Distribution-panel builders need a hand-operated three-pole disconnector with built-in fuse clips, worked by a lever at the panel's front. An electrician takes the load off elsewhere, swings the lever, sees that the circuit is open, proves the clips dead and changes the fuses with a standard puller. The switch stands open (IP00) in a dry indoor panel.

It bolts upright to rails with four M8 bolts on 230 x 330 mm. Supply bars 25 mm wide, or 240 mm² lugs, arrive at 85 mm pitch on M10 bolts. Fuses are size NH2: knives 6 x 25 mm, 150 mm overall, clips 80 ± 3 mm apart inside. The lever mounts on a door post 190 mm left of the switch's centre line, by two M8 countersunk bolts 110 mm apart. Its pivot lies 160 mm below the top rail holes and, depending on the cabinet, 360 to 380 mm in front of the panel.

The maker is a switchgear and sheet-metal works. It can't pay for a die for every flat part, and one fitter assembles each switch with hand tools.

| Need | Target or limit |
|---|---|
| Volume | 3,000 a year |
| Works cost | 120 euro at most |
| Rating | 400 A, 500 V, 50 Hz |
| Fault current behind fuses | 32 kA |
| Clearance / creepage | 8 / 10 mm at least |
| Visible gap, open | 25 mm at least |
| Hand force at the grip | 200 N at most |
| Lever stays at either end against | 20 N |
| Push against either end stop | 300 N |
| Push with a blade stuck, no lasting bend | 150 N |
| Force to pull a fuse (IEC 60269-2) | 150 to 400 N |
| Frame on the panel, drive aside | 300 x 420 mm at most |
| Mass | 9 kg at most |

**Design reasoning**

**What the brief asks of the metal**

Three loads set most sizes: 400 A through every joint, the friction of three closed contacts against one hand, and a push on the lever while a blade is stuck. Switching is off load and the fuses clear faults, so I fit no arc chute.

**Current path and frame**

1. *Knife and fuse in line.* Side by side, two contact feet of about 43 mm would fill the 85 mm pitch and leave no air between poles. In line, the studs lie 299 mm apart and the frame is 264 x 364 mm.

2. *A drawn tray.* A flat 6 mm plate weighs 264 × 364 × 6 × 7.85e-6 = 4.5 kg; 2 mm sheet weighs 1.5 kg. The extra 3 kg would break the mass limit. The tray is 14 mm deep, with three channels to stiffen it. The insulator screws end 7 mm above the panel.

3. *Porcelain towers.* Nine equal insulators, 47.5 mm high, carry the contacts. The live screw heads sit in a pocket under an 8.5 mm roof, far from the tray. A 0.5 mm pressboard pad cushions each foot.

4. *Copper sections.* The blade is 30 x 4 mm, 117 mm² after bevelling: 3.4 A/mm². Terminal plates have 125 and 136 mm², and paired 2.5 mm leaves 120 to 140 mm². Short necks fall to 100 mm² at the blade's rivet holes and 94 mm² at the clips' spring eyes, or 4.3 A/mm²; the wide metal beside them must cool them.

5. *One strip for hinge and upper clip.* Folding both from one piece removes a bolted joint from each pole. Contacts are tinned rather than silvered, for cost.

**Pressure that survives heat**

6. *Steel rings on copper leaves.* Hot copper loses its spring. Two rings of 2.5 mm wire squeeze each jaw with 75 N apiece; with the copper's share each face carries about 185 N.

7. *Sprung hinges.* Each M6 hinge bolt draws up on an 11 mm bush. Blade and cheeks take 9 mm of it, so each disc spring is squeezed to 1 mm and gives 460 N whatever the spanner does. A second nut locks the first.

8. *Fuse clips.* The fingers lean in so that they lie flat on a 6 mm knife. Tabs stop the knife 39 mm above the insulator. The clips stand 83 mm apart.

**From one hand to three blades**

9. *Torque.* At a friction of 0.3 the jaws need 185 × 2 × 3 × 0.3 × 78 mm = 26 Nm and the hinges 460 × 2 × 3 × 0.3 × 10 mm = 8 Nm. A 155 mm lever coupled one to one would need 34 / 0.155 = 220 N, over the limit. I let the handle swing 160° for about 51° at the blades: 34 × 51/160 / 0.155 = 70 N on average, plus the handle's brake.

10. *Crossbar.* A steel bar would join the phases, so the core is 12 mm glass-fibre rod in moulded sleeves. A blade's 250 N acting 42.5 mm from a link bends it to 63 MPa. Two links and cranks raise it from a 15 mm steel shaft.

11. *Push rod.* The shaft lies parallel to the panel, so a turning extension to the door would need bevel gears. A rod needs only pins. From the lever's eye to the handle pivot is 303 to 323 mm; with the 18 mm throw, the rod must set from 321 to 341 mm. Screwed through its fork, with a lock nut, it sets from 311 to 357 mm.

12. *Two eyes on the end lever.* The front eye serves the cabinet: up is ON, 3° past dead centre. The second lets the drive lie along the panel for bench work, with the same travel in the opposite sense. The assembly is laid out that way.

13. *Stops and brake.* A dog-point screw 24 mm from the pivot meets two shoulders of the bearing web. At 300 N it carries 300 × 155/24 = 1.9 kN. A disc spring of 1,650 N brakes the spindle: 1,650 × 0.16 × (8 + 9.5) mm = 4.6 Nm, or 30 N at the knob.

**Where dies pay, and where they don't**

- Contacts, terminals, blades, lugs, links, cranks, brackets and handle: stamped. Contact folds have a 2 mm inside radius.
- End lever, web, fork boss, handle crank and handle plate: laser-cut, without dies.
- Tray: laser-cut blank, drawn, then pierced so that the holes stay true, zinc plated, 22 clinch nuts pressed in.
- Insulators: pressed, glazed and fired, with no undercuts or threads, and wide holes.
- Sleeves and caps: compression moulded polyester (BMC), with drafted bores. Knob: phenolic, moulded on the handle's tang.
- Fork and arch: bent flat bar, drilled after bending. Shaft and core: sawn. Spindle and crank pin: turned. Rod: cut from bar, threaded and pressed flat. Ring springs: coiled wire. Pads: die-cut.
- Weldments: plated after welding.
- Cover: clear polycarbonate sheet, routed and folded over a hot wire. Its pillars: polyamide rod, sawn and tapped.
- Bought: screws, nuts, washers, pins, rivets, disc springs and hinge bushes.

**Blades line up their own jaws**

1. Build each contact on its insulator and thread in the rings.
2. Put the left bracket on the shaft, weld cranks and end lever in a jig, then add a washer, the right bracket, the second washer and the split pin.
3. Screw the shaft and the two lower insulator rows to the tray.
4. Rivet lugs to blades; stack blades, sleeves and links on the core; glue the caps.
5. Set the blades in their posts, fit the hinges and pin the links.
6. Slide the jaws onto the blades and screw them down where they settle.
7. Tip the switch up, screw the two pillars on from beneath and fit the cover.
8. Join rod and fork, build the handle and pin both ends.
9. Cycle the switch; test resistance and insulation.

**Check against the brief**

- Volume: 3,000 a year isn't shown; die costs and one fitter's time with hand tools must be worked out.
- Works cost: not costed; parts and labour must be priced against 120 euro before release. Tin, folded strip, laser-cut flats and standard fasteners serve it.
- 400 A, 500 V: temperature rise to be tested, above all at the 4.3 A/mm² necks.
- 32 kA: to be tested with fuses.
- Clearance and creepage: met, against 8 and 10 mm. Between a hinge bolt's end and a link there is over 19 mm of air; each sleeve gives 37 mm of surface.
- Visible gap: met, about 29 mm against 25, with the blades at 51°.
- Hand force: to be tested; estimated at 100 N on average, brake included. The 200 N limit applies to the peak as the blades enter the jaws, which is still to be worked out.
- Lever holding at 20 N: to be tested; estimated at 30 N.
- End stops at 300 N: to be tested, for the stop screw's thread above all. Its dog bends to 1,938 N × 2.55 mm / 16.3 mm³ = 303 MPa.
- Stuck blade at 150 N: missed. With the crank square to it the rod carries 150 × 155/18 = 1.3 kN, and more near dead centre until the drive gives. At 1.3 kN the plain shaft stays elastic: 1,292 × 62.5 / 331 = 244 MPa in bending, about 290 with twist, against 355. A split-pin hole beside its left bearing might not, so the pin sits outside the right bracket, where nothing bends the shaft. But a stuck outer blade bends the crossbar's core to about 1,200 × 42.5 / 170 = 300 MPa. A push of 300 N would bend the shaft, which overhangs to reach the door post. The shaft must be thicker, sized for the peak near dead centre. That peak has yet to be worked out with the new shaft, whose stiffness raises it, and the core, fork and brackets must be checked against it.
- Fuse pull: to be tested. An estimated 840 N of total pinch gives 250 N at a friction of 0.3. Greased below 0.18, the clips fall short, so they must stay dry or get stronger rings.
- Frame: met, 264 x 364 mm within 300 x 420.
- Mass: estimated at 8.1 kg without the thicker shaft; to be weighed with it.
- Fits: rail holes (230 x 330 mm), pitch (85 mm), post bolts (110 mm) and pivot range (rod 321 to 341 mm, within 311 to 357) are met. The clip spacing of 83 mm is the upper limit itself, so those two insulator rows must be set slightly closer with a gauge. A 240 mm² lug has 22 mm from stud to jaw, to be checked on its drawing. A fuse lifted straight clears the open crossbar by about 3 mm, to be tried with the puller.

Two dangers at a fuse change call for a cover and a lock. The top jaws stay live when the switch is open, so a hood of clear 3 mm polycarbonate goes over the jaws and supply studs. Its apron hangs between jaws and fuses, with 8 mm slots for the blades and 11 mm slots for the links; the supply end is open for the bars. Two screws free it, with the supply dead, to reach the studs and the upper panel bolts. The temperature test must be run with it on.

The handle takes a padlock at OFF, so that nobody can close the switch on the electrician. A 6 mm shackle goes through handle and web 42.5 mm from the pivot; a push of 300 N loads it with 300 × 155/42.5 = 1.1 kN. With the drive laid down for bench work that end is ON, so the lock serves the cabinet alone.

The model that follows still has the 15 mm shaft. Please hold its release for the thicker one: without it a stuck blade can bend the drive.

design.py (build123d, millimetres) builds the pieces and their assembly, and ends with product, the parts list, where each made piece names the folder of its shop programs. Its other words: bodies: what moves as one, the first standing still; joins: how the copies of a body hold; joints: a tree, each at 0 in the pose drawn; holds_by: the pair that keeps a setting, or hand, or load; stops: copies that meet at the end of a range; loops: pins that close a linkage; order: each copy with the way it comes from, and how far; show: about six seconds of the product at work; stands: false if it is held, hung or bolted down; mounted: what a wall, door or bench holds; part_of: the larger machine; yearly: how many are made in a year; spec: the ratings, loads, sizes and flows of such a product; tools: tool points with their payload. Part 1 of 2:

FILE: design.py
"""Three-pole knife disconnector with fuse clips and a lever drive on the left, 400 A, 500 V."""
from math import acos, atan2, cos, degrees, radians, sin, sqrt, tan

from build123d import *


# Stock and standard parts
STEEL_T, PLATE_T, LEVER_T, PLAY = 3, 4, 6, 0.2
M5_WASHER_T, SMALL_WASHER_T, M10_WASHER_T, LINK_WASHER_T = 1, 1.6, 2, 2
SUPPORT_WASHER_T, SPRING_WASHER_T, LOCK_WASHER_T, THIN_NUT_H = 1.5, 2.2, 1.2, 3
SCREW_D, FIX_HOLE, CLINCH_HOLE = 5, 5.5, 6.4
RIVET_D, RIVET_HOLE = 4, 4.2
WELD_SINK = 2  # depth of the plug welds
PIN_D, PIN_HOLE, PIN_END, PIN_CROSS = 6, 6.2, 3.2, 1.6  # ISO 2341 B
LINK_PIN_L, FORK_PIN_L, PIN_WASHER_T = 12, 18, 1
HINGE_DISC, HINGE_DISC_H = (8.2, 20, 0.7), 1  # DIN 2093, squeezed from a free height of 1.35 to 460 N
BRAKE_DISC, BRAKE_DISC_H = (16.3, 31.5, 1.25), 1.6  # DIN 2093 B, squeezed from 2.15 to 1650 N; it holds the handle

# Base: it lies on its back, with the supply end toward +y
BASE_W, BASE_L, BASE_H, BASE_T, BASE_R = 264, 364, 14, 2, 20
LIP, LIP_R, RIM_R = 4, 3, 6
MOUNT_X, MOUNT_Y, MOUNT_D = 230, 330, 9  # four M8 panel bolts
EARTH_X, EARTH_Y, EARTH_D = 110, -54, 10.5  # M10 earth bolt
SPARE_Y, SPARE_D = -135, 6
CHANNEL_L, CHANNEL_W, CHANNEL_H, CHANNEL_SLOPE, CHANNEL_R = 330, 25, 3, 40, 2
WINDOW_W, WINDOW_L, WINDOW_YS = 14, 60, (122, 22, -122)
CRANK_SLOT_W, CRANK_SLOT_L = 16, 82
PITCH = 85
POLES = (-PITCH, 0, PITCH)
JAW_Y, POST_Y, CLIP_Y = ROWS = 120, 15, -107

# Insulators
PAD_T = 0.5
EAR_W, EAR_L, EAR_H, EAR_R = 67, 39, 19.5, 3
EAR_SEAT, SEAT_W, EAR_PITCH, EAR_HOLE = 15.5, 15, 50, 7
TOWER_W, TOWER_R, TOWER_H, TOWER_TOP_R, TOWER_BEVEL = 35, 26, 47.5, 19, 12
POCKET_W, ROOF, ROOF_HOLE, FIX_PITCH = 15, 8.5, 6.5, 16
PEGS, PEG_D, PEG_H, SOCKET_D, SOCKET_H = (15, 18), 4, 1.2, 5, 2  # four pegs key each contact to its insulator
CONTACT_Z = BASE_H + PAD_T + TOWER_H

# Contacts; each line is half of a strip's middle line, from the foot to the tip
LEAF_T, LEAF_R, BLADE_T = 2.5, 2, 4  # a pair of leaves carries 2.9 to 3.3 A a mm2, and more only past the rings' eyes
LEAF_X, FOOT_Z, JAW_FLARE_Z = (BLADE_T + LEAF_T) / 2, LEAF_T / 2, 50
FINGER = [(3.7, 38), (3.25, 56), (5.5, 64)]  # formed leaning in, so that it lies flat on a fuse's knife
FUSE_BLADE_H, CLIP_GAP = 25, 83  # IEC 60269-2, size NH2: knives 6 x 25, clips 80 +-3 apart
JAW_LINE = [(15.75, FOOT_Z), (15.75, 11), (LEAF_X, 30), (LEAF_X, JAW_FLARE_Z), (5.5, 63.5)]
CLIP_LINE = [(20.25, FOOT_Z), (20.25, 12), (LEAF_X, 19), *FINGER]
POST_LINE = [(20, FOOT_Z), (20, 8.5), (LEAF_X, 28), *FINGER]  # the foot's fold is two bends
JAW_L, JAW_TIP_R = 28, 13
CLIP_L, CLIP_H, SLIT_W, CLIP_SLIT_Z = 28, FINGER[-1][1], 2, 15
FUSE_Y = CLIP_Y + (CLIP_L + CLIP_GAP) / 2
POST_CLIP_Y = 2 * FUSE_Y - CLIP_Y - POST_Y
CHEEK_FROM, CHEEK_TO, CHEEK_TOP, CHEEK_R = 15, 39, 62, 3  # cheeks and heel stand 6.5 clear of the fuse's tip
CHEEK_LINE = [*POST_LINE[:3], (LEAF_X, CHEEK_TOP)]
NOTCH_W = CHEEK_FROM - POST_CLIP_Y - CLIP_L / 2
POST_SLITS = [(POST_CLIP_Y, 31, SLIT_W), (CHEEK_FROM - NOTCH_W / 2, 21, NOTCH_W)]  # place, height of the root, width
TAB_W = 8
TAB_LINE = [(0, FOOT_Z), (CLIP_L / 2 + 3.5, FOOT_Z), (CLIP_L / 2 + 1.5, CLIP_H - FUSE_BLADE_H)]
STUD_Y, TAIL_END, STUD_HOLE = 36, 48.5, 11
TOP_TAIL, BOTTOM_TAIL = (25, 5, -16), (34, 4, -CLIP_L / 2)  # width, thickness and inner end

# Ring springs; the small ones take the large ones' wire, for the 150 N that an NH2 base must hold
RING_WIRE, RING_PITCH, RING_SINK = 2.5, 15, 0.3
JAW_RING, SMALL_RING, LARGE_RING = 13, 11.5, 18  # mean radii; on blade or fuse they press with 75, 85 and 55 N
JAW_SEAT, CLIP_SEAT, POST_SEAT = (45, 22.5, 3.2), (50.5, 29, 3.6), (50.5, 19, 3.2)  # heights of dimple and eye, size of eye
DIMPLE_D, DIMPLE_HOLE = 4, 2  # pierced and coined

# Blades and crossbar; places in the side view are (y, z)
HINGE, BAR = Vector(POST_Y + (CHEEK_FROM + CHEEK_TO) / 2, 109), Vector(76, 140)
BLADE_W, BLADE_L, BLADE_HEEL, HEEL_RADII = 30, 90, 12, (18, 11)
HINGE_HOLE, BUSH_D, BUSH_L = 8.2, 8, BLADE_T + 2 * (LEAF_T + HINGE_DISC_H)  # the bush is the pivot and sets the discs' force
BEVEL_W, BEVEL_T = 3, 1
LUG_W, LUG_L, LUG_X = 25, 35, -BLADE_T / 2 - STEEL_T
LUG_RIVET_DROP, LUG_RIVET_PITCH = 27, 11
COLLAR_D, COLLAR_L, SLEEVE_D, SLEEVE_END_D, CAP_L, CAP_R = 25, 4, 21.5, 18, 14, 5
CORE_D, CORE_HOLE, CAP_BORE, CORE_SEAT = 12, 12.2, 10, 9.5
BORE_DRAFT = tan(radians(0.6))
COLLAR = [(COLLAR_D / 2, 0), (COLLAR_D / 2 - 0.1, COLLAR_L - 1), (SLEEVE_D / 2, COLLAR_L)]
SLEEVE_L = PITCH / 2 - STEEL_T - LINK_WASHER_T - PLAY
CORE_L = 2 * PITCH + STEEL_T + 2 * CORE_SEAT

# Shaft and links
SHAFT, SHAFT_D, SHAFT_HOLE, SHAFT_END = Vector(78, 30), 15, 15.25, 58
CRANK_R, CRANK_HUB, CRANK_TIP = 37, 28, 16
LINK_L, LINK_W, LINK_SPARE_AT, LINK_SPARE_D = 121, 20, 40, 8
LINK_XS = [x + LUG_X + PITCH / 2 for x in POLES[:2]]
CRANK_XS = [x + STEEL_T + PLAY for x in LINK_XS]
BRACKET_XS = (-123, CRANK_XS[1] + STEEL_T + SUPPORT_WASHER_T + 2 * PLAY)
BRACKET_W, BRACKET_NECK, BRACKET_SPLAY, BRACKET_FOOT = 42, 24, 11, 23
BRACKET_SCREW, BRACKET_PITCH, BRACKET_H = 15.5, 27, SHAFT.Y - BASE_H
BRACKET_LINE = [(2 * STEEL_T, STEEL_T / 2), (STEEL_T / 2, STEEL_T / 2), (STEEL_T / 2, BRACKET_H)]
KEEPER_D = 2
KEEPER_X = BRACKET_XS[1] + STEEL_T + SUPPORT_WASHER_T + KEEPER_D / 2 + PLAY  # outside the right bracket, where nothing bends the shaft
DRIVE_X = -184
FRONT_EYE = (46, 140)  # radius and angle, blades shut
BENCH_EYE = (53, 85)  # a second eye gives the laid-down drive the same travel, in the opposite sense
SHAFT_START = DRIVE_X - LEVER_T / 2 + WELD_SINK

# Fork and rod, measured from the end lever's pin
FORK_W, FORK_L, LOOP_W, FORK_RIVET, PRONG_R, FORK_BEND = 20, 245, 36, 121, 6, 4.5
PRONG_Y, NECK_Y, LOOP_Y = (LEVER_T + STEEL_T) / 2 + PLAY, STEEL_T / 2 + 0.02, (LOOP_W - STEEL_T) / 2
FORK_LINE = [(FORK_L, LOOP_Y), (194, LOOP_Y), (176, NECK_Y), (105, NECK_Y), (90, PRONG_Y), (-9, PRONG_Y)]
ROD_D, ROD_PITCH, ROD_L, ROD_THREAD = 10, 1, 125, 65
FORK_BOSS_L = LEVER_T  # with the strip it gives the rod nine threads
ROD_FLAT, ROD_EYE, EYE_W, EYE_T, EYE_R = 46, 10, 19.6, 4, 9  # the round end passes inside the arch

# Handle; the arch's own x points out of the cabinet's wall
PIVOT, ARCH_ANGLE, SWING = Vector(-248, 163.5), 172, 160
ARCH_W, ARCH_T, ARCH_R, ARCH_BEND, ARCH_BACK = 25, 6, 33, 9, 21
ARCH_L, FOOT_R = 140, 4
ARCH_HOLE, ARCH_HOLE_ANGLE = 8.5, -80
ARCH_BOLTS, SINK_D = 110, 18  # two ISO 10642 M8
BOSS_R, STOP_R, STOP_ANGLE = 17, 24, 20
STOP_D, STOP_HOLE, STOP_L, DOG_D, DOG_L = 8, 8.4, 16, 5.5, 4  # DIN 561
THROW, THROW_ANGLE, THROW_TIP = 18, 84, 18
THROW_PIN_D, THROW_PIN_L, TENON_D, TENON_SINK, TENON_L = 8, 10.5, 6.5, 12.5, LEVER_T - WELD_SINK
SQUARE, CORNERS_D, TAIL_D, FIT = 11, 15, 8, 0.1
SPINDLE_HOLE, SPINDLE_WASHERS, HEAD_D, HEAD_H = 16, 3, 12.5, 2.5
HANDLE_R, HANDLE_EYE, HANDLE_W, HANDLE_NECK, PLATE_POINT = 155, 24, 34, 22, 58
HANDLE_RIVET = (30, -3)
LOCK_R, LOCK_ANGLE, LOCK_HOLE, LOCK_EAR_W = 42.5, -7.5, 7, 16  # a padlock's 6 mm shackle ties the handle to the web
RIB_AT, RIB_L, RIB_W, RIB_H = 86, 60, 5.5, 1.5
KNOB_D = 32
TANG_W, TANG_END, TANG_HOLE = 16, HANDLE_R + 8, 5
EYE_X = DRIVE_X - ROD_D / 2
THROW_X = EYE_X + EYE_T + PLAY
WEB_X = THROW_X + LEVER_T + BRAKE_DISC_H
HANDLE_X = WEB_X + PLATE_T + SPINDLE_WASHERS * SUPPORT_WASHER_T
JOURNAL_L, SQUARE_L = HANDLE_X - THROW_X - LEVER_T, PLATE_T - PLAY

# Cover over the jaws and supply studs, which stay live when the switch is open
COVER_W, COVER_T, COVER_R, COVER_Z, COVER_LOW = 248, 3, 3, 132, 58
COVER_FRONT, COVER_BACK, COVER_RELIEF = 92, 180, 8
BLADE_SLOT, LINK_SLOT = (8, 44), (11, 12)  # width, and depth from the front
PILLARS = [(s * PITCH / 2, 150) for s in (-1, 1)]
PILLAR_D, PILLAR_L, PILLAR_TAP = 15, COVER_Z - BASE_H, 12


def polar(r, angle):
    return Vector(r * cos(radians(angle)), r * sin(radians(angle)))


def heading(v):
    return degrees(atan2(v.Y, v.X))


REACH = (BAR - SHAFT).length
CRANK_ANGLE = heading(BAR - SHAFT) - degrees(acos((REACH**2 + CRANK_R**2 - LINK_L**2) / (2 * REACH * CRANK_R)))
HANDLE_ANGLE = ARCH_ANGLE + SWING / 2
LINK_PIN = SHAFT + polar(CRANK_R, CRANK_ANGLE)
FORK_PIN = SHAFT + polar(*BENCH_EYE)
ROD_PIN = PIVOT + polar(THROW, HANDLE_ANGLE + THROW_ANGLE)
ROD_ANGLE = heading(ROD_PIN - FORK_PIN)
EAR_SCREWS = [(x + s * EAR_PITCH / 2, y) for y in ROWS for x in POLES for s in (-1, 1)]
BRACKET_SCREWS = [(x + BRACKET_SCREW, SHAFT.X + s * BRACKET_PITCH / 2) for x in BRACKET_XS for s in (-1, 1)]
BASE_HOLES = ([(s * MOUNT_X / 2, t * MOUNT_Y / 2, MOUNT_D) for s in (-1, 1) for t in (-1, 1)]
              + [(s * EARTH_X, EARTH_Y, EARTH_D) for s in (-1, 1)]
              + [(x, y, FIX_HOLE) for x, y in PILLARS]
              + [(x, SPARE_Y, SPARE_D) for x, y in EAR_SCREWS if y == CLIP_Y]
              + [(x, y, CLINCH_HOLE) for x, y in EAR_SCREWS + BRACKET_SCREWS])  # with clinch nuts under the tray
BASE_SLOTS = ([(x, y, WINDOW_W, WINDOW_L) for x in POLES for y in WINDOW_YS]
              + [(s * PITCH / 2, SHAFT.X, CRANK_SLOT_W, CRANK_SLOT_L) for s in (-1, 1)])
UP = (Align.CENTER, Align.CENTER, Align.MIN)
DOWN = (Align.CENTER, Align.CENTER, Align.MAX)


def tray_form(inset):
    """All that lies under the tray's upper face (inset 0) or under its lower face (inset BASE_T)."""
    top, lip = BASE_H - inset, BASE_T - inset
    wider = 2 * inset * tan(radians(CHANNEL_SLOPE / 2))
    with BuildPart() as form:
        with Locations((0, 0, lip)):
            Box(BASE_W + 60, BASE_L + 60, 20 + lip, align=DOWN)
        with BuildSketch(Plane.XY.offset(lip)):
            RectangleRounded(BASE_W - 2 * (LIP + inset), BASE_L - 2 * (LIP + inset), BASE_R - LIP - inset)
        extrude(amount=top - lip)
        fillet(form.edges().group_by(Axis.Z)[-1], RIM_R - inset)
        fillet(form.faces().filter_by(Plane.XY).sort_by(Axis.Z)[1].inner_wires()[0].edges(), LIP_R + inset)
        with BuildSketch(Plane.XY.offset(top)):
            with GridLocations(PITCH, 0, len(POLES), 1):
                SlotOverall(CHANNEL_L + wider, CHANNEL_W + wider, rotation=90)
        extrude(amount=-CHANNEL_H, taper=90 - CHANNEL_SLOPE, mode=Mode.SUBTRACT)
        fillet(form.faces().filter_by(Plane.XY).sort_by(Axis.Z)[-1].inner_wires().edges(), CHANNEL_R + BASE_T - inset)
        fillet(form.faces().filter_by(Plane.XY).group_by(Axis.Z)[-2].edges(), CHANNEL_R + inset)
    return form.part


def make_base():
    upper, lower = tray_form(0), tray_form(BASE_T)
    with BuildPart() as base:
        with BuildSketch():
            RectangleRounded(BASE_W, BASE_L, BASE_R)
            for x, y, d in BASE_HOLES:
                with Locations((x, y)):
                    Circle(d / 2, mode=Mode.SUBTRACT)
            for x, y, w, length in BASE_SLOTS:
                with Locations((x, y)):
                    SlotOverall(length, w, rotation=90, mode=Mode.SUBTRACT)
        extrude(amount=BASE_H + 1)
        add(upper, mode=Mode.INTERSECT)
        add(lower, mode=Mode.SUBTRACT)
    return base.part


def make_pad():
    with BuildPart() as pad:  # cushions the porcelain
        with BuildSketch():
            RectangleRounded(EAR_W, EAR_L, EAR_R)
            SlotCenterToCenter(FIX_PITCH, WINDOW_W, rotation=90, mode=Mode.SUBTRACT)  # a driver's way to the contact screws
            with GridLocations(EAR_PITCH, 0, 2, 1):
                Circle(FIX_HOLE / 2, mode=Mode.SUBTRACT)
        extrude(amount=PAD_T)
    return pad.part


def make_insulator():
    with BuildPart() as insulator:
        with BuildSketch(Plane.XZ):
            Polygon((0, 0), (TOWER_R, 0), (TOWER_R - 1, TOWER_H - TOWER_BEVEL), (TOWER_TOP_R, TOWER_H), (0, TOWER_H), align=None)
        revolve(axis=Axis.Z)
        with BuildSketch():
            Rectangle(TOWER_W, 3 * TOWER_R)
        extrude(amount=TOWER_H, taper=1, mode=Mode.INTERSECT)
        with BuildSketch():
            RectangleRounded(TOWER_W, EAR_L, EAR_R)
        extrude(amount=TOWER_H, taper=1)
        with BuildPart() as ears:
            with BuildSketch():
                RectangleRounded(EAR_W, EAR_L, EAR_R)
            extrude(amount=EAR_H, taper=1)
            fillet(ears.edges().group_by(Axis.Z)[-1], 1.5)
            with BuildSketch(Plane.YZ):  # sunk seats of the screws
                with Locations((0, EAR_SEAT)):
                    RectangleRounded(SEAT_W, EAR_H, 1, align=UP[1:])
            extrude(amount=EAR_W, both=True, mode=Mode.SUBTRACT)
        with BuildSketch():  # keeps the live screw heads far from the base
            SlotCenterToCenter(FIX_PITCH, POCKET_W, rotation=90)
        extrude(amount=TOWER_H - ROOF, taper=1, mode=Mode.SUBTRACT)
        with GridLocations(0, FIX_PITCH, 1, 2):
            Hole(ROOF_HOLE / 2)
        with GridLocations(EAR_PITCH, 0, 2, 1):
            Hole(EAR_HOLE / 2)
        with Locations((0, 0, TOWER_H)), GridLocations(*PEGS, 2, 2):
            Hole(SOCKET_D / 2, SOCKET_H)
    return insulator.part


def bent_section(line, thickness, radius):
    """Edge view of a strip that is bent along its middle line."""
    with BuildSketch() as section:
        with BuildLine():
            FilletPolyline(*line, radius=radius + thickness / 2)
        trace(line_width=thickness)
    return section.sketch


def leaf_plane(line, z):
    """The middle plane of a contact's leaf at height z: x up the leaf, z outward."""
    (x0, z0), (x1, z1) = next((a, b) for a, b in zip(line, line[1:]) if a[1] <= z < b[1])
    return Plane((x0 + (x1 - x0) * (z - z0) / (z1 - z0), 0, z), x_dir=(x1 - x0, 0, z1 - z0), z_dir=(z1 - z0, 0, x0 - x1))


def leaf(line, length, dimple_z, eye_z, eye_d):
    """Half a contact, with an eye and a dimple for each of its two ring springs."""
    section = bent_section([(0, FOOT_Z), *line], LEAF_T, LEAF_R)
    with BuildPart() as half:
        with BuildSketch(Plane.XZ):
            add(section)
        extrude(amount=length / 2, both=True)
        with Locations(leaf_plane(line, eye_z)), GridLocations(0, RING_PITCH, 1, 2):
            Cylinder(eye_d / 2, 1.5 * LEAF_T, mode=Mode.SUBTRACT)
        with Locations(leaf_plane(line, dimple_z).offset(LEAF_T / 2)), GridLocations(0, RING_PITCH, 1, 2):
            CounterSinkHole(DIMPLE_HOLE / 2, DIMPLE_D / 2, 1.5 * LEAF_T, 90)
    return half.part


def fuse_stop():
    """A tab beside a clip, on which the fuse's knife comes to rest."""
    section = bent_section(TAB_LINE, LEAF_T, LEAF_R)
    with BuildPart() as tab:
        with BuildSketch(Plane.YZ):
            add(section)
        extrude(amount=TAB_W / 2, both=True)
    return tab.part


def contact(half, *tabs):
    """Both leaves on one foot, with two screw holes and four half-sheared pegs."""
    with BuildPart() as whole:
        add(half)
        mirror(about=Plane.YZ)
        for tab in tabs:
            add(tab)
        with GridLocations(0, FIX_PITCH, 1, 2):
            Hole(FIX_HOLE / 2, 2 * LEAF_T)
        for z, mode in ((0, Mode.ADD), (LEAF_T, Mode.SUBTRACT)):
            with Locations((0, 0, z)), GridLocations(*PEGS, 2, 2):
                Cylinder(PEG_D / 2, PEG_H, align=DOWN, mode=mode)
    return whole.part


def make_jaw():
    plain = leaf(JAW_LINE, JAW_L, *JAW_SEAT)
    with BuildPart() as half:
        add(plain)
        across = Axis((0, 0, 0), leaf_plane(JAW_LINE, JAW_FLARE_Z).z_dir)
        fillet(half.edges().filter_by(across).group_by(Axis.Z)[-1], JAW_TIP_R)
    return contact(half.part)


def make_fuse_clip():
    plain = leaf(CLIP_LINE, CLIP_L, *CLIP_SEAT)
    with BuildPart() as half:
        add(plain)
        with BuildSketch(leaf_plane(CLIP_LINE, CLIP_SLIT_Z).offset(-2 * LEAF_T)):  # two fingers a side
            SlotOverall(CLIP_H, SLIT_W, align=(Align.MIN, Align.CENTER))
        extrude(amount=CLIP_H, mode=Mode.SUBTRACT)
    return contact(half.part, fuse_stop())


def make_hinge_post():
    """The blade's two cheeks and the upper fuse clip, on one foot."""
    fingers = leaf(POST_LINE, CLIP_L, *POST_SEAT)
    cheek = bent_section([(0, FOOT_Z), *CHEEK_LINE], LEAF_T, LEAF_R)
    with BuildPart() as half:
        with BuildSketch(Plane.XZ.offset(-CHEEK_TO)):
            add(cheek)
        extrude(amount=CHEEK_TO - CHEEK_FROM + NOTCH_W)
        with Locations((0, POST_CLIP_Y)):
            add(fingers)
        for y, z, width in POST_SLITS:
            with BuildSketch(Pos(Y=y) * leaf_plane(POST_LINE, z).offset(-2 * LEAF_T).location):
                SlotOverall(CLIP_H, width, align=(Align.MIN, Align.CENTER))
            extrude(amount=CLIP_H, mode=Mode.SUBTRACT)
        fillet(half.edges().filter_by(Axis.X).filter_by_position(Axis.Z, CHEEK_TOP - 0.1, CHEEK_TOP + 0.1), CHEEK_R)
        with Locations(Location((0, HINGE.X - POST_Y, HINGE.Y - CONTACT_Z), (0, 90, 0))):
            Hole(HINGE_HOLE / 2)
    return contact(half.part, Location((0, POST_CLIP_Y), 180) * fuse_stop())


def ring_end(line, seat):
    """Where a ring's end lies in its dimple, from the contact's middle."""
    return leaf_plane(line, seat[0]).origin.X + LEAF_T / 2 - RING_SINK


def ring_gap(radius, line, seat):
    """Half the angle that a fitted ring stands open."""
    return 90 - degrees(acos(ring_end(line, seat) / radius))


def ring_spring(radius, line, seat):
    gap = ring_gap(radius, line, seat)
    with BuildPart() as ring:
        with BuildSketch(Plane.XZ.rotated((0, 0, 90 + gap))):
            with Locations((radius, 0)):
                Circle(RING_WIRE / 2)
        revolve(axis=Axis.Z, revolution_arc=360 - 2 * gap)
    return ring.part


def make_jaw_ring():
    return ring_spring(JAW_RING, JAW_LINE, JAW_SEAT)


def make_small_ring():
    return ring_spring(SMALL_RING, CLIP_LINE, CLIP_SEAT)


def make_large_ring():
    return ring_spring(LARGE_RING, POST_LINE, POST_SEAT)


def terminal(width, thickness, start):
    with BuildPart() as tail:
        with BuildSketch():
            with Locations((0, start)):
                RectangleRounded(width, TAIL_END - start, thickness / 2, align=UP[1:])
            with GridLocations(0, FIX_PITCH, 1, 2):
                Circle(FIX_HOLE / 2, mode=Mode.SUBTRACT)
            with Locations((0, STUD_Y)):
                Circle(STUD_HOLE / 2, mode=Mode.SUBTRACT)
        extrude(amount=thickness)
    return tail.part


def make_top_terminal():
    return terminal(*TOP_TAIL)


def make_bottom_terminal():
    return terminal(*BOTTOM_TAIL)


def make_blade():
    with BuildPart() as blade:
        with BuildSketch():
            with BuildLine():  # the round heel stays within the cheeks as the blade opens
                h = BLADE_W / 2
                FilletPolyline((-BLADE_HEEL, -h), (BLADE_L, -h), (BLADE_L, h), (-BLADE_HEEL, h), radius=(3, 3, *HEEL_RADII), close=True)
            make_face()
            Circle(HINGE_HOLE / 2, mode=Mode.SUBTRACT)
            with Locations(BAR - HINGE - (0, LUG_RIVET_DROP)), GridLocations(LUG_RIVET_PITCH, 0, 2, 1):
                Circle(RIVET_HOLE / 2, mode=Mode.SUBTRACT)
        extrude(amount=BLADE_T)
        with BuildSketch(Plane.YZ):  # bevels of the entering edge
            Polygon((-h, 0), (BEVEL_W - h, 0), (-h, BEVEL_T), align=None)
            Polygon((-h, BLADE_T), (-h, BLADE_T - BEVEL_T), (BEVEL_W - h, BLADE_T), align=None)
        extrude(amount=BLADE_L, both=True, mode=Mode.SUBTRACT)
    return blade.part


def make_lug():
    with BuildPart() as lug:
        with BuildSketch() as outline:
            Circle(LUG_W / 2)
            Rectangle(LUG_W, LUG_L, align=DOWN[1:])
            fillet(outline.vertices().group_by(Axis.Y)[0], 2)
            Circle(CORE_HOLE / 2, mode=Mode.SUBTRACT)
            with Locations((0, -LUG_RIVET_DROP)), GridLocations(LUG_RIVET_PITCH, 0, 2, 1):
                Circle(RIVET_HOLE / 2, mode=Mode.SUBTRACT)
        extrude(amount=STEEL_T)
    return lug.part


def make_core():
    with BuildPart() as core:
        Cylinder(CORE_D / 2, CORE_L, align=UP)
    return core.part


def make_sleeve():
    mouth = CORE_HOLE / 2 + BORE_DRAFT * SLEEVE_L / 2
    with BuildPart() as sleeve:
        with BuildSketch(Plane.XZ) as section:
            Polygon((mouth, 0), *COLLAR, (SLEEVE_END_D / 2, SLEEVE_L), (mouth, SLEEVE_L), (CORE_HOLE / 2, SLEEVE_L / 2), align=None)
            fillet(section.vertices().filter_by_position(Axis.Y, 1, COLLAR_L), 1)
        revolve(axis=Axis.Z)
    return sleeve.part


def make_cap():
    bore = CORE_HOLE / 2  # room for the epoxy
    with BuildPart() as cap:
        with BuildSketch(Plane.XZ) as section:
            Polygon((bore + BORE_DRAFT * CAP_BORE, 0), *COLLAR, (SLEEVE_D / 2 - 0.5, CAP_L), (0, CAP_L), (0, CAP_BORE), (bore, CAP_BORE), align=None)
            fillet(section.vertices().filter_by_position(Axis.Y, 1, COLLAR_L), 1)
            fillet(section.vertices().group_by(Axis.Y)[-1].sort_by(Axis.X)[-1], CAP_R)
            fillet(section.vertices().sort_by_distance((bore, CAP_BORE))[0], 0.5)
        revolve(axis=Axis.Z)
    return cap.part


def make_link():
    with BuildPart() as link:
        with BuildSketch():
            SlotCenterPoint((LINK_L / 2, 0), (LINK_L, 0), LINK_W)
            for x, d in ((0, PIN_HOLE), (LINK_L - LINK_SPARE_AT, LINK_SPARE_D), (LINK_L, CORE_HOLE)):
                with Locations((x, 0)):
                    Circle(d / 2, mode=Mode.SUBTRACT)
        extrude(amount=STEEL_T)
    return link.part


def arm(length, hub, tip):
    """Outline of a lever that tapers from its hub to a round tip."""
    angle = degrees(acos((hub - tip) / 2 / length))
    end = Vector(length, 0)
    with BuildSketch() as outline:
        with BuildLine():
            back = CenterArc((0, 0), hub / 2, angle, 360 - 2 * angle)
            front = CenterArc(end, tip / 2, -angle, 2 * angle)
            Line(back @ 1, front @ 0)
            Line(front @ 1, back @ 0)
        make_face()
    return outline.sketch


def make_crank():
    outline = arm(CRANK_R, CRANK_HUB, CRANK_TIP)
    with BuildPart() as crank:
        extrude(outline, STEEL_T)
        Hole(SHAFT_HOLE / 2)
        with Locations((CRANK_R, 0)):
            Hole(PIN_HOLE / 2)
    return crank.part


def make_end_lever():
    eyes = [polar(*BENCH_EYE), polar(*FRONT_EYE)]
    with BuildPart() as lever:
        with BuildSketch():
            Polygon((0, 0), *eyes, align=None)
            offset(amount=FORK_W / 2)
            Circle(CRANK_HUB / 2)
            Circle(SHAFT_HOLE / 2, mode=Mode.SUBTRACT)
            with Locations(*eyes):
                Circle(PIN_HOLE / 2, mode=Mode.SUBTRACT)
        extrude(amount=LEVER_T)
    return lever.part


def make_shaft():
    with BuildPart() as shaft:
        Cylinder(SHAFT_D / 2, SHAFT_END - SHAFT_START, align=UP)
        with Locations(Location((0, 0, KEEPER_X - SHAFT_START), (0, 90, 0))):
            Hole(KEEPER_D / 2)
    return shaft.part


def bracket_foot():
    half = [(2 * STEEL_T, BRACKET_NECK / 2), (BRACKET_SPLAY, BRACKET_W / 2), (BRACKET_FOOT, BRACKET_W / 2)]
    with BuildSketch() as foot:
        Polygon(*[(x, -y) for x, y in half], *half[::-1], align=None)
        fillet(foot.vertices().sort_by(Axis.X)[2:], STEEL_T)
        with Locations((BRACKET_SCREW, 0)), GridLocations(0, BRACKET_PITCH, 1, 2):
            Circle(FIX_HOLE / 2, mode=Mode.SUBTRACT)
    return foot.sketch


def make_bracket():
    section, foot = bent_section(BRACKET_LINE, STEEL_T, STEEL_T), bracket_foot()
    with BuildPart() as bracket:
        extrude(foot, STEEL_T)
        with BuildSketch(Plane.XZ):
            add(section)
        extrude(amount=BRACKET_NECK / 2, both=True)
        with Locations(Location((0, 0, BRACKET_H), (0, 90, 0))):
            Cylinder(BRACKET_NECK / 2, STEEL_T, 180, rotation=(0, 0, 90), align=(Align.CENTER, Align.MIN, Align.MIN))
            Hole(SHAFT_HOLE / 2)
    return bracket.part


def make_fork():
    section = bent_section([(x, -y) for x, y in FORK_LINE[::-1]] + FORK_LINE, STEEL_T, FORK_BEND)
    with BuildPart() as fork:
        extrude(section, FORK_W / 2, both=True)
        fillet(fork.edges().filter_by(Axis.Y).group_by(Axis.X)[0], PRONG_R)
        for x, d in ((0, PIN_HOLE), (FORK_RIVET, RIVET_HOLE)):
            with Locations(Location((x, 0, 0), (90, 0, 0))):
                Hole(d / 2)
        with Locations(Plane.YZ.offset(FORK_L)):
            Cylinder(ROD_D / 2, 2 * STEEL_T, mode=Mode.SUBTRACT)  # tapped M10 x 1
    return fork.part


def make_fork_boss():
    with BuildPart() as boss:
        Cylinder(FORK_W / 2, FORK_BOSS_L, align=UP)
        Hole(ROD_D / 2)  # tapped M10 x 1
    return boss.part


def make_rod():
    """Along z from its eye, which is pressed flat to one side."""
    flat, neck = ROD_FLAT - ROD_EYE, 1.2 * ROD_D
    with BuildPart() as rod:
        with BuildSketch(Plane.XY.offset(flat)) as eye, Locations((0, (ROD_D - EYE_T) / 2)):
            Rectangle(EYE_W, EYE_T)
        with BuildSketch(Plane.XY.offset(flat + neck)) as bar:
            Circle(ROD_D / 2)
        loft()
        extrude(eye.sketch, -ROD_FLAT)
        extrude(bar.sketch, ROD_L - ROD_FLAT - neck)
        chamfer(rod.edges().group_by(Axis.Z)[-1], 1)
        fillet(rod.edges().filter_by(Axis.Y).group_by(Axis.Z)[0], EYE_R)
        with Locations(Plane.XZ):
            Hole((THROW_PIN_D + PLAY) / 2)
    return rod.part


def make_arch():
    foot = ARCH_T / 2 - ARCH_BACK
    with BuildPart() as arch:
        with BuildSketch():
            with BuildLine():
                FilletPolyline((foot, ARCH_L / 2), (foot, ARCH_R), (0, ARCH_R), radius=ARCH_BEND)
                mirror(about=Plane.XZ)
                CenterArc((0, 0), ARCH_R, -90, 180)
            trace(line_width=ARCH_T)
        extrude(amount=ARCH_W / 2, both=True)
        ends = arch.edges().filter_by(Axis.X).group_by(Axis.Y)
        fillet(ends[0] + ends[-1], FOOT_R)
        with Locations(Plane.YZ.offset(ARCH_T - ARCH_BACK)), GridLocations(ARCH_BOLTS, 0, 2, 1):
            CounterSinkHole(MOUNT_D / 2, SINK_D / 2, counter_sink_angle=90)
        with Locations(Plane(polar(ARCH_R, ARCH_HOLE_ANGLE), z_dir=polar(1, ARCH_HOLE_ANGLE))):
            Cylinder(ARCH_HOLE / 2, 2 * ARCH_T, mode=Mode.SUBTRACT)
    return arch.part


def make_web():
    """Bears the spindle; its two shoulders stop the handle."""
    on, off = STOP_ANGLE + SWING / 2, STOP_ANGLE - SWING / 2
    lock = polar(LOCK_R, LOCK_ANGLE + SWING / 2)  # OFF in the cabinet; with the drive laid down this end is ON
    on_face = [polar(r, on) + polar(DOG_D / 2, on + 90) for r in (0, ARCH_R)]
    off_face = [polar(r, off) + polar(DOG_D / 2, off - 90) for r in (ARCH_R - 1, 0)]
    end = ARCH_L / 2 - FOOT_R
    foot = [(-ARCH_BACK, end), (ARCH_T - ARCH_BACK, end), (ARCH_T - ARCH_BACK, ARCH_R + ARCH_BEND)]
    with BuildPart() as web:
        with BuildSketch() as outline:
            Polygon(*[(x, -y) for x, y in foot], *off_face, *on_face, *foot[::-1], align=None)
            Circle(BOSS_R)
            fillet(outline.vertices(), 2)
            SlotCenterPoint((0, lock.Y), lock, LOCK_EAR_W)  # the padlock's ear, outside the arch
            with Locations(lock):
                Circle(LOCK_HOLE / 2, mode=Mode.SUBTRACT)
            Circle(SPINDLE_HOLE / 2, mode=Mode.SUBTRACT)
        extrude(amount=PLATE_T)
    return web.part


def spindle_body():
    """From the shoulder at the crank: a square below; the journal, the handle's square and the rivet tail above."""
    with BuildPart() as body:
        with BuildSketch(Plane.XY.offset(-TENON_L)):
            Circle(CORNERS_D / 2)
            Rectangle(SQUARE - FIT, SQUARE - FIT, mode=Mode.INTERSECT)
        extrude(amount=TENON_L + JOURNAL_L + SQUARE_L)
        Cylinder((SPINDLE_HOLE - FIT) / 2, JOURNAL_L, align=UP)
        Cylinder(TAIL_D / 2, JOURNAL_L + PLATE_T + STEEL_T, align=UP)
    return body.part


def dome(diameter, height):
    with BuildPart() as head:
        with BuildSketch(Plane.XZ):
            with BuildLine():
                TangentArc((0, height), (diameter / 2, 0), tangent=(1, 0))
                Polyline((diameter / 2, 0), (0, 0), (0, height))
            make_face()
        revolve(axis=Axis.Z)
    return head.part


def make_spindle():
    body, head = spindle_body(), dome(HEAD_D, HEAD_H)
    with BuildPart() as spindle:
        add(body)
        with Locations((0, 0, JOURNAL_L + PLATE_T + STEEL_T)):  # riveted over the handle plate
            add(head)
    return spindle.part


def make_handle_crank():
    outline = arm(THROW, CRANK_HUB, THROW_TIP)
    with BuildPart() as crank:  # under the arch
        with BuildSketch():
            add(outline)
            RectangleRounded(SQUARE + FIT, SQUARE + FIT, 0.5, rotation=-THROW_ANGLE, mode=Mode.SUBTRACT)
        extrude(amount=LEVER_T)
        with Locations((THROW, 0, LEVER_T)):  # sunk for a flush plug weld
            CounterSinkHole(TENON_D / 2, TENON_SINK / 2, counter_sink_angle=90)
    return crank.part


def make_crank_pin():
    with BuildPart() as pin:
        Cylinder(THROW_PIN_D / 2, THROW_PIN_L, align=UP)
        Cylinder((TENON_D - FIT) / 2, THROW_PIN_L + TENON_L, align=UP)
        with Locations(Location((0, 0, PIN_END), (90, 0, 0))):
            Hole(KEEPER_D / 2)
    return pin.part


def handle_part(corners, radii, thickness, seat, stop_hole):
    """A plate that sits on the spindle and takes the rivet, the stop screw and the padlock."""
    with BuildPart() as plate:
        with BuildSketch():
            with BuildLine():
                FilletPolyline(*corners, radius=radii, close=True)
            make_face()
            add(seat, mode=Mode.SUBTRACT)
        extrude(amount=thickness)
        for at, d in ((HANDLE_RIVET, RIVET_HOLE), (polar(STOP_R, STOP_ANGLE), stop_hole), (polar(LOCK_R, LOCK_ANGLE), LOCK_HOLE)):
            with Locations(at):
                Hole(d / 2)
    return plate.part


def handle_blank(stop_hole):
    e = HANDLE_EYE / 2
    half = [(-e, e - 1), (STOP_R, HANDLE_W / 2), (HANDLE_R - KNOB_D / 2, HANDLE_NECK / 2), (TANG_END, TANG_W / 2)]
    radii = (e, 40, 20, 5)
    plate = handle_part([(x, -y) for x, y in half] + half[::-1], radii + radii[::-1], PLATE_T, RectangleRounded(SQUARE, SQUARE, 0.5), stop_hole)
    with BuildPart() as blank:
        add(plate)
        with Locations((HANDLE_R, 0)):  # keys the knob
            Hole(TANG_HOLE / 2)
    return blank.part


def make_handle():
    blank = handle_blank(STOP_D)  # tapped M8
    with BuildPart() as handle:
        add(blank)
        for z, mode in ((PLATE_T, Mode.ADD), (0, Mode.SUBTRACT)):  # embossed rib
            with BuildSketch(Plane.XY.offset(z)), Locations((RIB_AT, 0)):
                SlotOverall(RIB_L + 2 * RIB_H, RIB_W + 2 * RIB_H)
            extrude(amount=RIB_H, taper=45, mode=mode)
    return handle.part


def make_handle_plate():
    e = HANDLE_EYE / 2
    corners = [(-e, -e), (PLATE_POINT, -e), (STOP_R, HANDLE_W / 2 + 3), (-e, e - 2)]
    return handle_part(corners, (e - 1, 4, 8, e - 1), STEEL_T, Circle((TAIL_D + PLAY) / 2), STOP_HOLE)


def make_knob():
    """Moulded over the handle's tang."""
    tang = Pos(-HANDLE_R, 0, -PLATE_T / 2) * make_handle()
    with BuildPart() as knob:
        Sphere(KNOB_D / 2)
        add(tang, mode=Mode.SUBTRACT)
    return knob.part


def make_pillar():
    with BuildPart() as pillar:
        Cylinder(PILLAR_D / 2, PILLAR_L, align=UP)
        for z in (0, PILLAR_L - PILLAR_TAP):
            with Locations((0, 0, z)):
                Cylinder(SCREW_D / 2, PILLAR_TAP, align=UP, mode=Mode.SUBTRACT)  # tapped M5
    return pillar.part


def make_cover():
    """A clear hood, drawn in its place; its slots let it down over the closed blades and the links."""
    top, front, wall = COVER_Z + COVER_T / 2, COVER_FRONT + COVER_T / 2, (COVER_W - COVER_T) / 2
    apron = bent_section([(COVER_BACK, top), (front, top), (front, COVER_LOW)], COVER_T, COVER_R)
    sides = bent_section([(-wall, COVER_LOW), (-wall, top), (wall, top), (wall, COVER_LOW)], COVER_T, COVER_R)
    with BuildPart() as cover:
        with BuildSketch(Plane.YZ):
            add(apron)
        extrude(amount=COVER_W / 2 - COVER_RELIEF, both=True)
        with BuildSketch(Plane.XZ.offset(-COVER_BACK)):
            add(sides)
        extrude(amount=COVER_BACK - COVER_FRONT - COVER_RELIEF)
        with BuildSketch():
            for xs, (width, depth) in ((POLES, BLADE_SLOT), (CRANK_XS, LINK_SLOT)):
                with Locations(*[(x, COVER_FRONT) for x in xs]):
                    SlotOverall(2 * depth, width, rotation=90)
            with Locations(*PILLARS):
                Circle(FIX_HOLE / 2)
        extrude(amount=COVER_Z + 2 * COVER_T, mode=Mode.SUBTRACT)
    return cover.part


# Standard parts
def make_washer(bore, outside, thickness):
    with BuildPart() as washer:
        Cylinder(outside / 2, thickness, align=UP)
        Hole(bore / 2)
    return washer.part


def make_spring_washer(bore, outside, thickness):
    ring = make_washer(bore, outside, thickness)
    with BuildPart() as washer:
        add(ring)
        with Locations(Location((outside / 2, 0, thickness / 2), (30, 0, 0))):
            Box(outside / 2, 0.5, 4 * thickness, mode=Mode.SUBTRACT)
    return washer.part


def make_disc_spring(bore, outside, thickness, height):
    with BuildPart() as disc:
        with BuildSketch(Plane.XZ):
            Polygon((outside / 2, 0), (outside / 2, thickness), (bore / 2, height), (bore / 2, height - thickness), align=None)
        revolve(axis=Axis.Z)
    return disc.part


def hexagon(flats, height):
    with BuildPart() as head:
        Cylinder(flats / sqrt(3), height, align=UP)
        chamfer(head.edges().filter_by(GeomType.CIRCLE), 0.07 * flats)
        with BuildSketch():
            RegularPolygon(flats / 2, 6, major_radius=False)
        extrude(amount=height, mode=Mode.INTERSECT)
    return head.part


def make_nut(d, flats, height):
    body = hexagon(flats, height)
    with BuildPart() as nut:
        add(body)
        Hole(d / 2)
    return nut.part


def make_bolt(d, length, flats, height):
    head = hexagon(flats, height)
    with BuildPart() as bolt:
        add(head)
        Cylinder(d / 2, length, align=DOWN)
    return bolt.part


def make_stop_screw():
    bolt = make_bolt(STOP_D, STOP_L - DOG_L, 10, 6)
    with BuildPart() as screw:  # DIN 561
        add(bolt)
        Cylinder(DOG_D / 2, STOP_L, align=DOWN)
    return screw.part


def make_clinch_nut():
    with BuildPart() as nut:
        Cylinder(4.35, 2, align=UP)
        Cylinder(CLINCH_HOLE / 2, 0.9, align=DOWN)
        Hole(SCREW_D / 2)
    return nut.part


def make_pan_screw(length):
    with BuildPart() as screw:  # ISO 7045 M5
        Cylinder(4.75, 3.7, align=UP)
        fillet(screw.edges().sort_by(Axis.Z)[-1], 2)
        Cylinder(SCREW_D / 2, length, align=DOWN)
        with BuildSketch(Plane.XY.offset(3.7)):
            Rectangle(4.8, 1)
            Rectangle(1, 4.8)
        extrude(amount=-2.2, mode=Mode.SUBTRACT)
    return screw.part


def make_arch_screw():
    with BuildPart() as screw:  # ISO 10642 M8 x 30
        Cone(4, 8.95, 4.95, align=DOWN)
        Cylinder(4, 30, align=DOWN)
        with BuildSketch():
            RegularPolygon(2.5, 6, major_radius=False)
        extrude(amount=-3.5, mode=Mode.SUBTRACT)
    return screw.part


def make_rivet(grip):
    head = dome(7, 2.4)
    with BuildPart() as rivet:
        Cylinder(RIVET_D / 2, grip, align=DOWN)
        with Locations(Location(), Location((0, 0, -grip), (180, 0, 0))):
            add(head)
    return rivet.part


def make_clevis_pin(length):
    with BuildPart() as pin:  # ISO 2341 B
        Cylinder(5, 2, align=UP)
        chamfer(pin.edges().sort_by(Axis.Z)[-1], 1)
        Cylinder(PIN_D / 2, length, align=DOWN)
        with Locations(Location((0, 0, PIN_END - length), (90, 0, 0))):
            Hole(PIN_CROSS / 2)
    return pin.part


def make_split_pin(d, through):
    """ISO 1234, along y through a pin that lies on z, with its legs opened."""
    with BuildPart() as pin:
        Cylinder(d / 2, through + d, rotation=(90, 0, 0))
        with Locations((0, through / 2 + 1.05 * d)):
            Torus(0.75 * d, 0.27 * d)
        for side in (-1, 1):
            with Locations(Plane((0, -through / 2 - 0.2 * d, 0), z_dir=polar(1, -90 + side * 60))):
                Cylinder(0.27 * d, through / 2, align=UP)
    return pin.part


def side(x, at, angle=0):
    """A place in the side view: the piece's z lies along +x."""
    return Plane.YZ.offset(x).location * Location(at, (0, 0, angle))


def ring_places(y, radius, line, seat):
    z = CONTACT_Z + seat[0] - sqrt(radius**2 - ring_end(line, seat)**2)
    return [Location((x, y + s * RING_PITCH / 2, z), (90, 0, 0)) for x in POLES for s in (-1, 1)]

if __name__ == "__main__":
    pad, insulator, jaw, post, clip = make_pad(), make_insulator(), make_jaw(), make_hinge_post(), make_fuse_clip()
    top_terminal, bottom_terminal = make_top_terminal(), make_bottom_terminal()
    jaw_ring, small_ring, large_ring, blade, lug = make_jaw_ring(), make_small_ring(), make_large_ring(), make_blade(), make_lug()
    sleeve, cap, link, crank, bracket = make_sleeve(), make_cap(), make_link(), make_crank(), make_bracket()
    long_screw, short_screw, arch_screw = make_pan_screw(25), make_pan_screw(12), make_arch_screw()
    washer5, lock_washer, clinch_nut = make_washer(5.3, 12, M5_WASHER_T), make_washer(5.3, 11, LOCK_WASHER_T), make_clinch_nut()
    pin_washer, washer6, washer8 = make_washer(6.4, 12, PIN_WASHER_T), make_washer(6.4, 12, SMALL_WASHER_T), make_washer(8.4, 16, SMALL_WASHER_T)
    washer10, washer12 = make_washer(10.5, 20, M10_WASHER_T), make_washer(13, 20, LINK_WASHER_T)
    washer15, washer16 = make_washer(15.1, 21, SUPPORT_WASHER_T), make_washer(16.1, 22, SUPPORT_WASHER_T)
    split_washer, spring_washer = make_spring_washer(5.1, 9.2, LOCK_WASHER_T), make_spring_washer(10.2, 18.1, SPRING_WASHER_T)
    disc, bush = make_disc_spring(*HINGE_DISC, HINGE_DISC_H), make_washer(6.2, BUSH_D, BUSH_L)
    nut5, nut8, thin_nut, nut10 = make_nut(5, 8, 4.7), make_nut(8, 13, 6.8), make_nut(6, 10, THIN_NUT_H), make_nut(10, 16, 8.4)
    terminal_bolt, hinge_bolt = make_bolt(10, 30, 16, 6.4), make_bolt(6, 25, 10, 4)
    rivet, link_pin, split_pin = make_rivet(BLADE_T + STEEL_T), make_clevis_pin(LINK_PIN_L), make_split_pin(1.35, PIN_D)

    over = Rot(180, 0, 0)
    tail_z = CONTACT_Z + LEAF_T
    tails = {JAW_Y: TOP_TAIL[1], POST_Y: 0, CLIP_Y: BOTTOM_TAIL[1]}
    ears = [Pos(x, y, BASE_H + PAD_T + EAR_SEAT) for x, y in EAR_SCREWS]
    fixings = [(Pos(x, y + s * FIX_PITCH / 2), tails[y]) for y in ROWS for x in POLES for s in (-1, 1)]
    studs = [(Pos(x, y + s * STUD_Y, tail_z), tails[y]) for y, s in ((JAW_Y, 1), (CLIP_Y, -1)) for x in POLES]
    feet = [Pos(x, y, BASE_H + STEEL_T) for x, y in BRACKET_SCREWS]
    pillar = make_pillar()
    pillar_ends = [Pos(x, y, COVER_Z + COVER_T) for x, y in PILLARS] + [Pos(x, y, BASE_H - BASE_T) * over for x, y in PILLARS]
    hinges = [side(x, HINGE) * (over if x > 0 else Rot()) for x in POLES]  # z points to the nuts
    cheeks = [h * turn * Pos(Z=BLADE_T / 2 + LEAF_T) for h in hinges for turn in (over, Rot())]
    sprung = HINGE_DISC_H + SMALL_WASHER_T
    link_pins = [side(x, LINK_PIN, CRANK_ANGLE + 180) * over for x in LINK_XS]
    drive = side(DRIVE_X, FORK_PIN, ROD_ANGLE)
    prong = PRONG_Y + STEEL_T / 2
    fork_end = drive * Plane.YZ.offset(FORK_L + STEEL_T / 2).location
    arch = side(WEB_X - ARCH_W / 2, PIVOT, ARCH_ANGLE)
    arch_feet = [arch * Location((-ARCH_BACK, s * ARCH_BOLTS / 2, 0), (0, -90, 0)) for s in (-1, 1)]
    handle = side(HANDLE_X, PIVOT, HANDLE_ANGLE)
    stop = handle * Pos(polar(STOP_R, STOP_ANGLE))
    crank_pin = side(THROW_X - THROW_PIN_L, ROD_PIN, 90)

    assembly = Compound(children=[
        Location() * make_base(),  # Base-1
        *[Pos(x, y, BASE_H) * pad for y in ROWS for x in POLES],  # Pad
        *[Pos(x, y, BASE_H + PAD_T) * insulator for y in ROWS for x in POLES],  # Insulator
        *[at * washer5 for at in ears],  # Ear washer
        *[at * Pos(Z=M5_WASHER_T) * split_washer for at in ears + feet],  # Split washer
        *[at * Pos(Z=M5_WASHER_T + LOCK_WASHER_T) * long_screw for at in ears],  # Ear screw
        *[Pos(x, JAW_Y, CONTACT_Z) * jaw for x in POLES],  # Jaw
        *[Pos(x, POST_Y, CONTACT_Z) * post for x in POLES],  # Hinge post
        *[Pos(x, CLIP_Y, CONTACT_Z) * clip for x in POLES],  # Fuse clip
        *[Pos(x, JAW_Y, tail_z) * top_terminal for x in POLES],  # Top terminal
        *[Location((x, CLIP_Y, tail_z), (0, 0, 180)) * bottom_terminal for x in POLES],  # Bottom terminal
        *[at * Pos(Z=CONTACT_Z - ROOF) * over * washer5 for at, t in fixings],  # Pocket washer
        *[at * Pos(Z=CONTACT_Z - ROOF - M5_WASHER_T) * over * lock_washer for at, t in fixings],  # Lock washer
        *[at * Pos(Z=CONTACT_Z - ROOF - M5_WASHER_T - LOCK_WASHER_T) * over * long_screw for at, t in fixings],  # Contact screw
        *[at * Pos(Z=tail_z + t) * washer5 for at, t in fixings],  # Contact washer
        *[at * Pos(Z=tail_z + t + M5_WASHER_T) * nut5 for at, t in fixings],  # Contact nut
        *[at * over * terminal_bolt for at, t in studs],  # Terminal bolt
        *[at * Pos(Z=t) * washer10 for at, t in studs],  # Terminal washer
        *[at * Pos(Z=t + M10_WASHER_T) * spring_washer for at, t in studs],  # Spring washer
        *[at * Pos(Z=t + M10_WASHER_T + SPRING_WASHER_T) * nut10 for at, t in studs],  # Terminal nut
        *[at * jaw_ring for at in ring_places(JAW_Y, JAW_RING, JAW_LINE, JAW_SEAT)],  # Jaw ring spring
        *[at * small_ring for at in ring_places(CLIP_Y, SMALL_RING, CLIP_LINE, CLIP_SEAT)],  # Small ring spring
        *[at * large_ring for at in ring_places(POST_Y + POST_CLIP_Y, LARGE_RING, POST_LINE, POST_SEAT)],  # Large ring spring
        *[side(x - BLADE_T / 2, HINGE) * blade for x in POLES],  # Blade
        *[at * Pos(Z=-BUSH_L / 2) * bush for at in hinges],  # Hinge bush
        *[at * disc for at in cheeks],  # Disc spring
        *[at * Pos(Z=HINGE_DISC_H) * washer6 for at in cheeks],  # Hinge washer
        *[at * Pos(Z=sprung) * hinge_bolt for at in cheeks[::2]],  # Hinge bolt
        *[at * Pos(Z=sprung + z) * thin_nut for at in cheeks[1::2] for z in (0, THIN_NUT_H)],  # Hinge nut
        *[side(x + LUG_X, BAR) * lug for x in POLES],  # Lug
        *[side(x + BLADE_T / 2, BAR + (s * LUG_RIVET_PITCH / 2, -LUG_RIVET_DROP)) * rivet for x in POLES for s in (-1, 1)],  # Lug rivet
        side(LUG_X - PITCH - CORE_SEAT, BAR) * make_core(),  # Crossbar core-1
        *[at * sleeve for x in POLES[:2] for at in (side(x + LUG_X + STEEL_T, BAR), side(x + PITCH + LUG_X, BAR) * over)],  # Sleeve
        *[side(x + dx, BAR) * washer12 for x in LINK_XS for dx in (-LINK_WASHER_T - PLAY, STEEL_T + PLAY)],  # Link washer
        side(LUG_X - PITCH, BAR) * over * cap,  # Cap-1
        side(LUG_X + PITCH + STEEL_T, BAR) * cap,  # Cap-2
        *[side(x, LINK_PIN, heading(BAR - LINK_PIN)) * link for x in LINK_XS],  # Link
        *[Pos(x, SHAFT.X, BASE_H) * bracket for x in BRACKET_XS],  # Bracket
        *[at * washer5 for at in feet],  # Bracket washer
        *[at * Pos(Z=M5_WASHER_T + LOCK_WASHER_T) * short_screw for at in feet],  # Bracket screw
        *[Pos(x, y, BASE_H - BASE_T) * over * clinch_nut for x, y in EAR_SCREWS + BRACKET_SCREWS],  # Base nut
        side(SHAFT_START, SHAFT) * make_shaft(),  # Shaft-1
        *[side(x, SHAFT, CRANK_ANGLE) * crank for x in CRANK_XS],  # Crank
        *[side(x, SHAFT) * washer15 for x in (BRACKET_XS[1] - SUPPORT_WASHER_T, BRACKET_XS[1] + STEEL_T)],  # Shaft washer
        side(KEEPER_X, SHAFT, 90) * make_split_pin(1.75, SHAFT_D),  # Shaft split pin-1
        side(DRIVE_X - LEVER_T / 2, SHAFT) * make_end_lever(),  # End lever-1
        *[at * link_pin for at in link_pins],  # Link pin
        *[side(x + STEEL_T, LINK_PIN) * pin_washer for x in CRANK_XS],  # Pin washer
        *[at * Pos(Z=PIN_END - LINK_PIN_L) * split_pin for at in link_pins],  # Split pin
        drive * Rot(90, 0, 0) * make_fork(),  # Fork-1
        drive * Pos(FORK_RIVET, 0, STEEL_T) * make_rivet(2 * STEEL_T),  # Fork rivet-1
        drive * Pos(Z=prong) * make_clevis_pin(FORK_PIN_L),  # Fork pin-1
        drive * Pos(Z=-prong - PIN_WASHER_T) * pin_washer,  # Pin washer-3
        drive * Pos(Z=prong + PIN_END - FORK_PIN_L) * over * split_pin,  # Split pin-3
        fork_end * make_fork_boss(),  # Fork boss-1
        fork_end * Pos(Z=FORK_BOSS_L) * nut10,  # Rod nut-1
        side(DRIVE_X, ROD_PIN, ROD_ANGLE) * Plane((0, 0, 0), (0, 1, 0), (-1, 0, 0)).location * make_rod(),  # Rod-1
        arch * make_arch(),  # Arch-1
        side(WEB_X, PIVOT, ARCH_ANGLE) * make_web(),  # Web-1
        *[at * Pos(Z=-ARCH_T) * over * arch_screw for at in arch_feet],  # Arch screw
        *[at * washer8 for at in arch_feet],  # Arch washer
        *[at * Pos(Z=SMALL_WASHER_T) * nut8 for at in arch_feet],  # Arch nut
        side(THROW_X, PIVOT, HANDLE_ANGLE + THROW_ANGLE) * make_handle_crank(),  # Handle crank-1
        crank_pin * make_crank_pin(),  # Crank pin-1
        side(EYE_X - PLAY - SMALL_WASHER_T, ROD_PIN) * washer8,  # Crank washer-1
        crank_pin * Pos(Z=PIN_END) * make_split_pin(1.75, THROW_PIN_D),  # Crank split pin-1
        handle * Pos(Z=-JOURNAL_L) * make_spindle(),  # Spindle-1
        side(WEB_X, PIVOT) * over * make_disc_spring(*BRAKE_DISC, BRAKE_DISC_H),  # Spindle spring-1
        *[handle * Pos(Z=-n * SUPPORT_WASHER_T) * washer16 for n in range(SPINDLE_WASHERS, 0, -1)],  # Spindle washer
        handle * make_handle(),  # Handle-1
        handle * Pos(Z=PLATE_T) * make_handle_plate(),  # Handle plate-1
        handle * Pos(*HANDLE_RIVET, PLATE_T + STEEL_T) * rivet,  # Handle rivet-1
        stop * Pos(Z=PLATE_T + STEEL_T) * washer8,  # Stop washer-1
        stop * Pos(Z=PLATE_T + STEEL_T + SMALL_WASHER_T) * make_stop_screw(),  # Stop screw-1
        stop * over * make_nut(8, 13, 4),  # Stop nut-1
        handle * Pos(HANDLE_R, 0, PLATE_T / 2) * make_knob(),  # Knob-1
        *[Pos(x, y, BASE_H) * pillar for x, y in PILLARS],  # Pillar
        Location() * make_cover(),  # Cover-1
        *[at * washer5 for at in pillar_ends],  # Cover washer
        *[at * Pos(Z=M5_WASHER_T) * short_screw for at in pillar_ends],  # Cover screw
    ])


def copies(name, count):
    return [f"{name}-{i + 1}" for i in range(count)]


def pair(name, i):
    return [f"{name}-{2 * i - 1}", f"{name}-{2 * i}"]


def made(folder, material, finish="zinc steel", **more):
    return {"folder": folder, "material": material, "finish": finish, **more}


def bought(name, grams, material="mild steel", **more):
    return {"bought": name, "material": material, "finish": "zinc steel", "grams": grams, **more}


def put(names, way, travel=40):
    return {"put": [names] if isinstance(names, str) else names, "from": way, "travel": travel}


def lead(names, *path):
    return {"put": [names] if isinstance(names, str) else names, "path": [list(move) for move in path]}


def group(name, first, *steps):
    return {"group": name, "steps": [{"put": [first]}, *steps]}
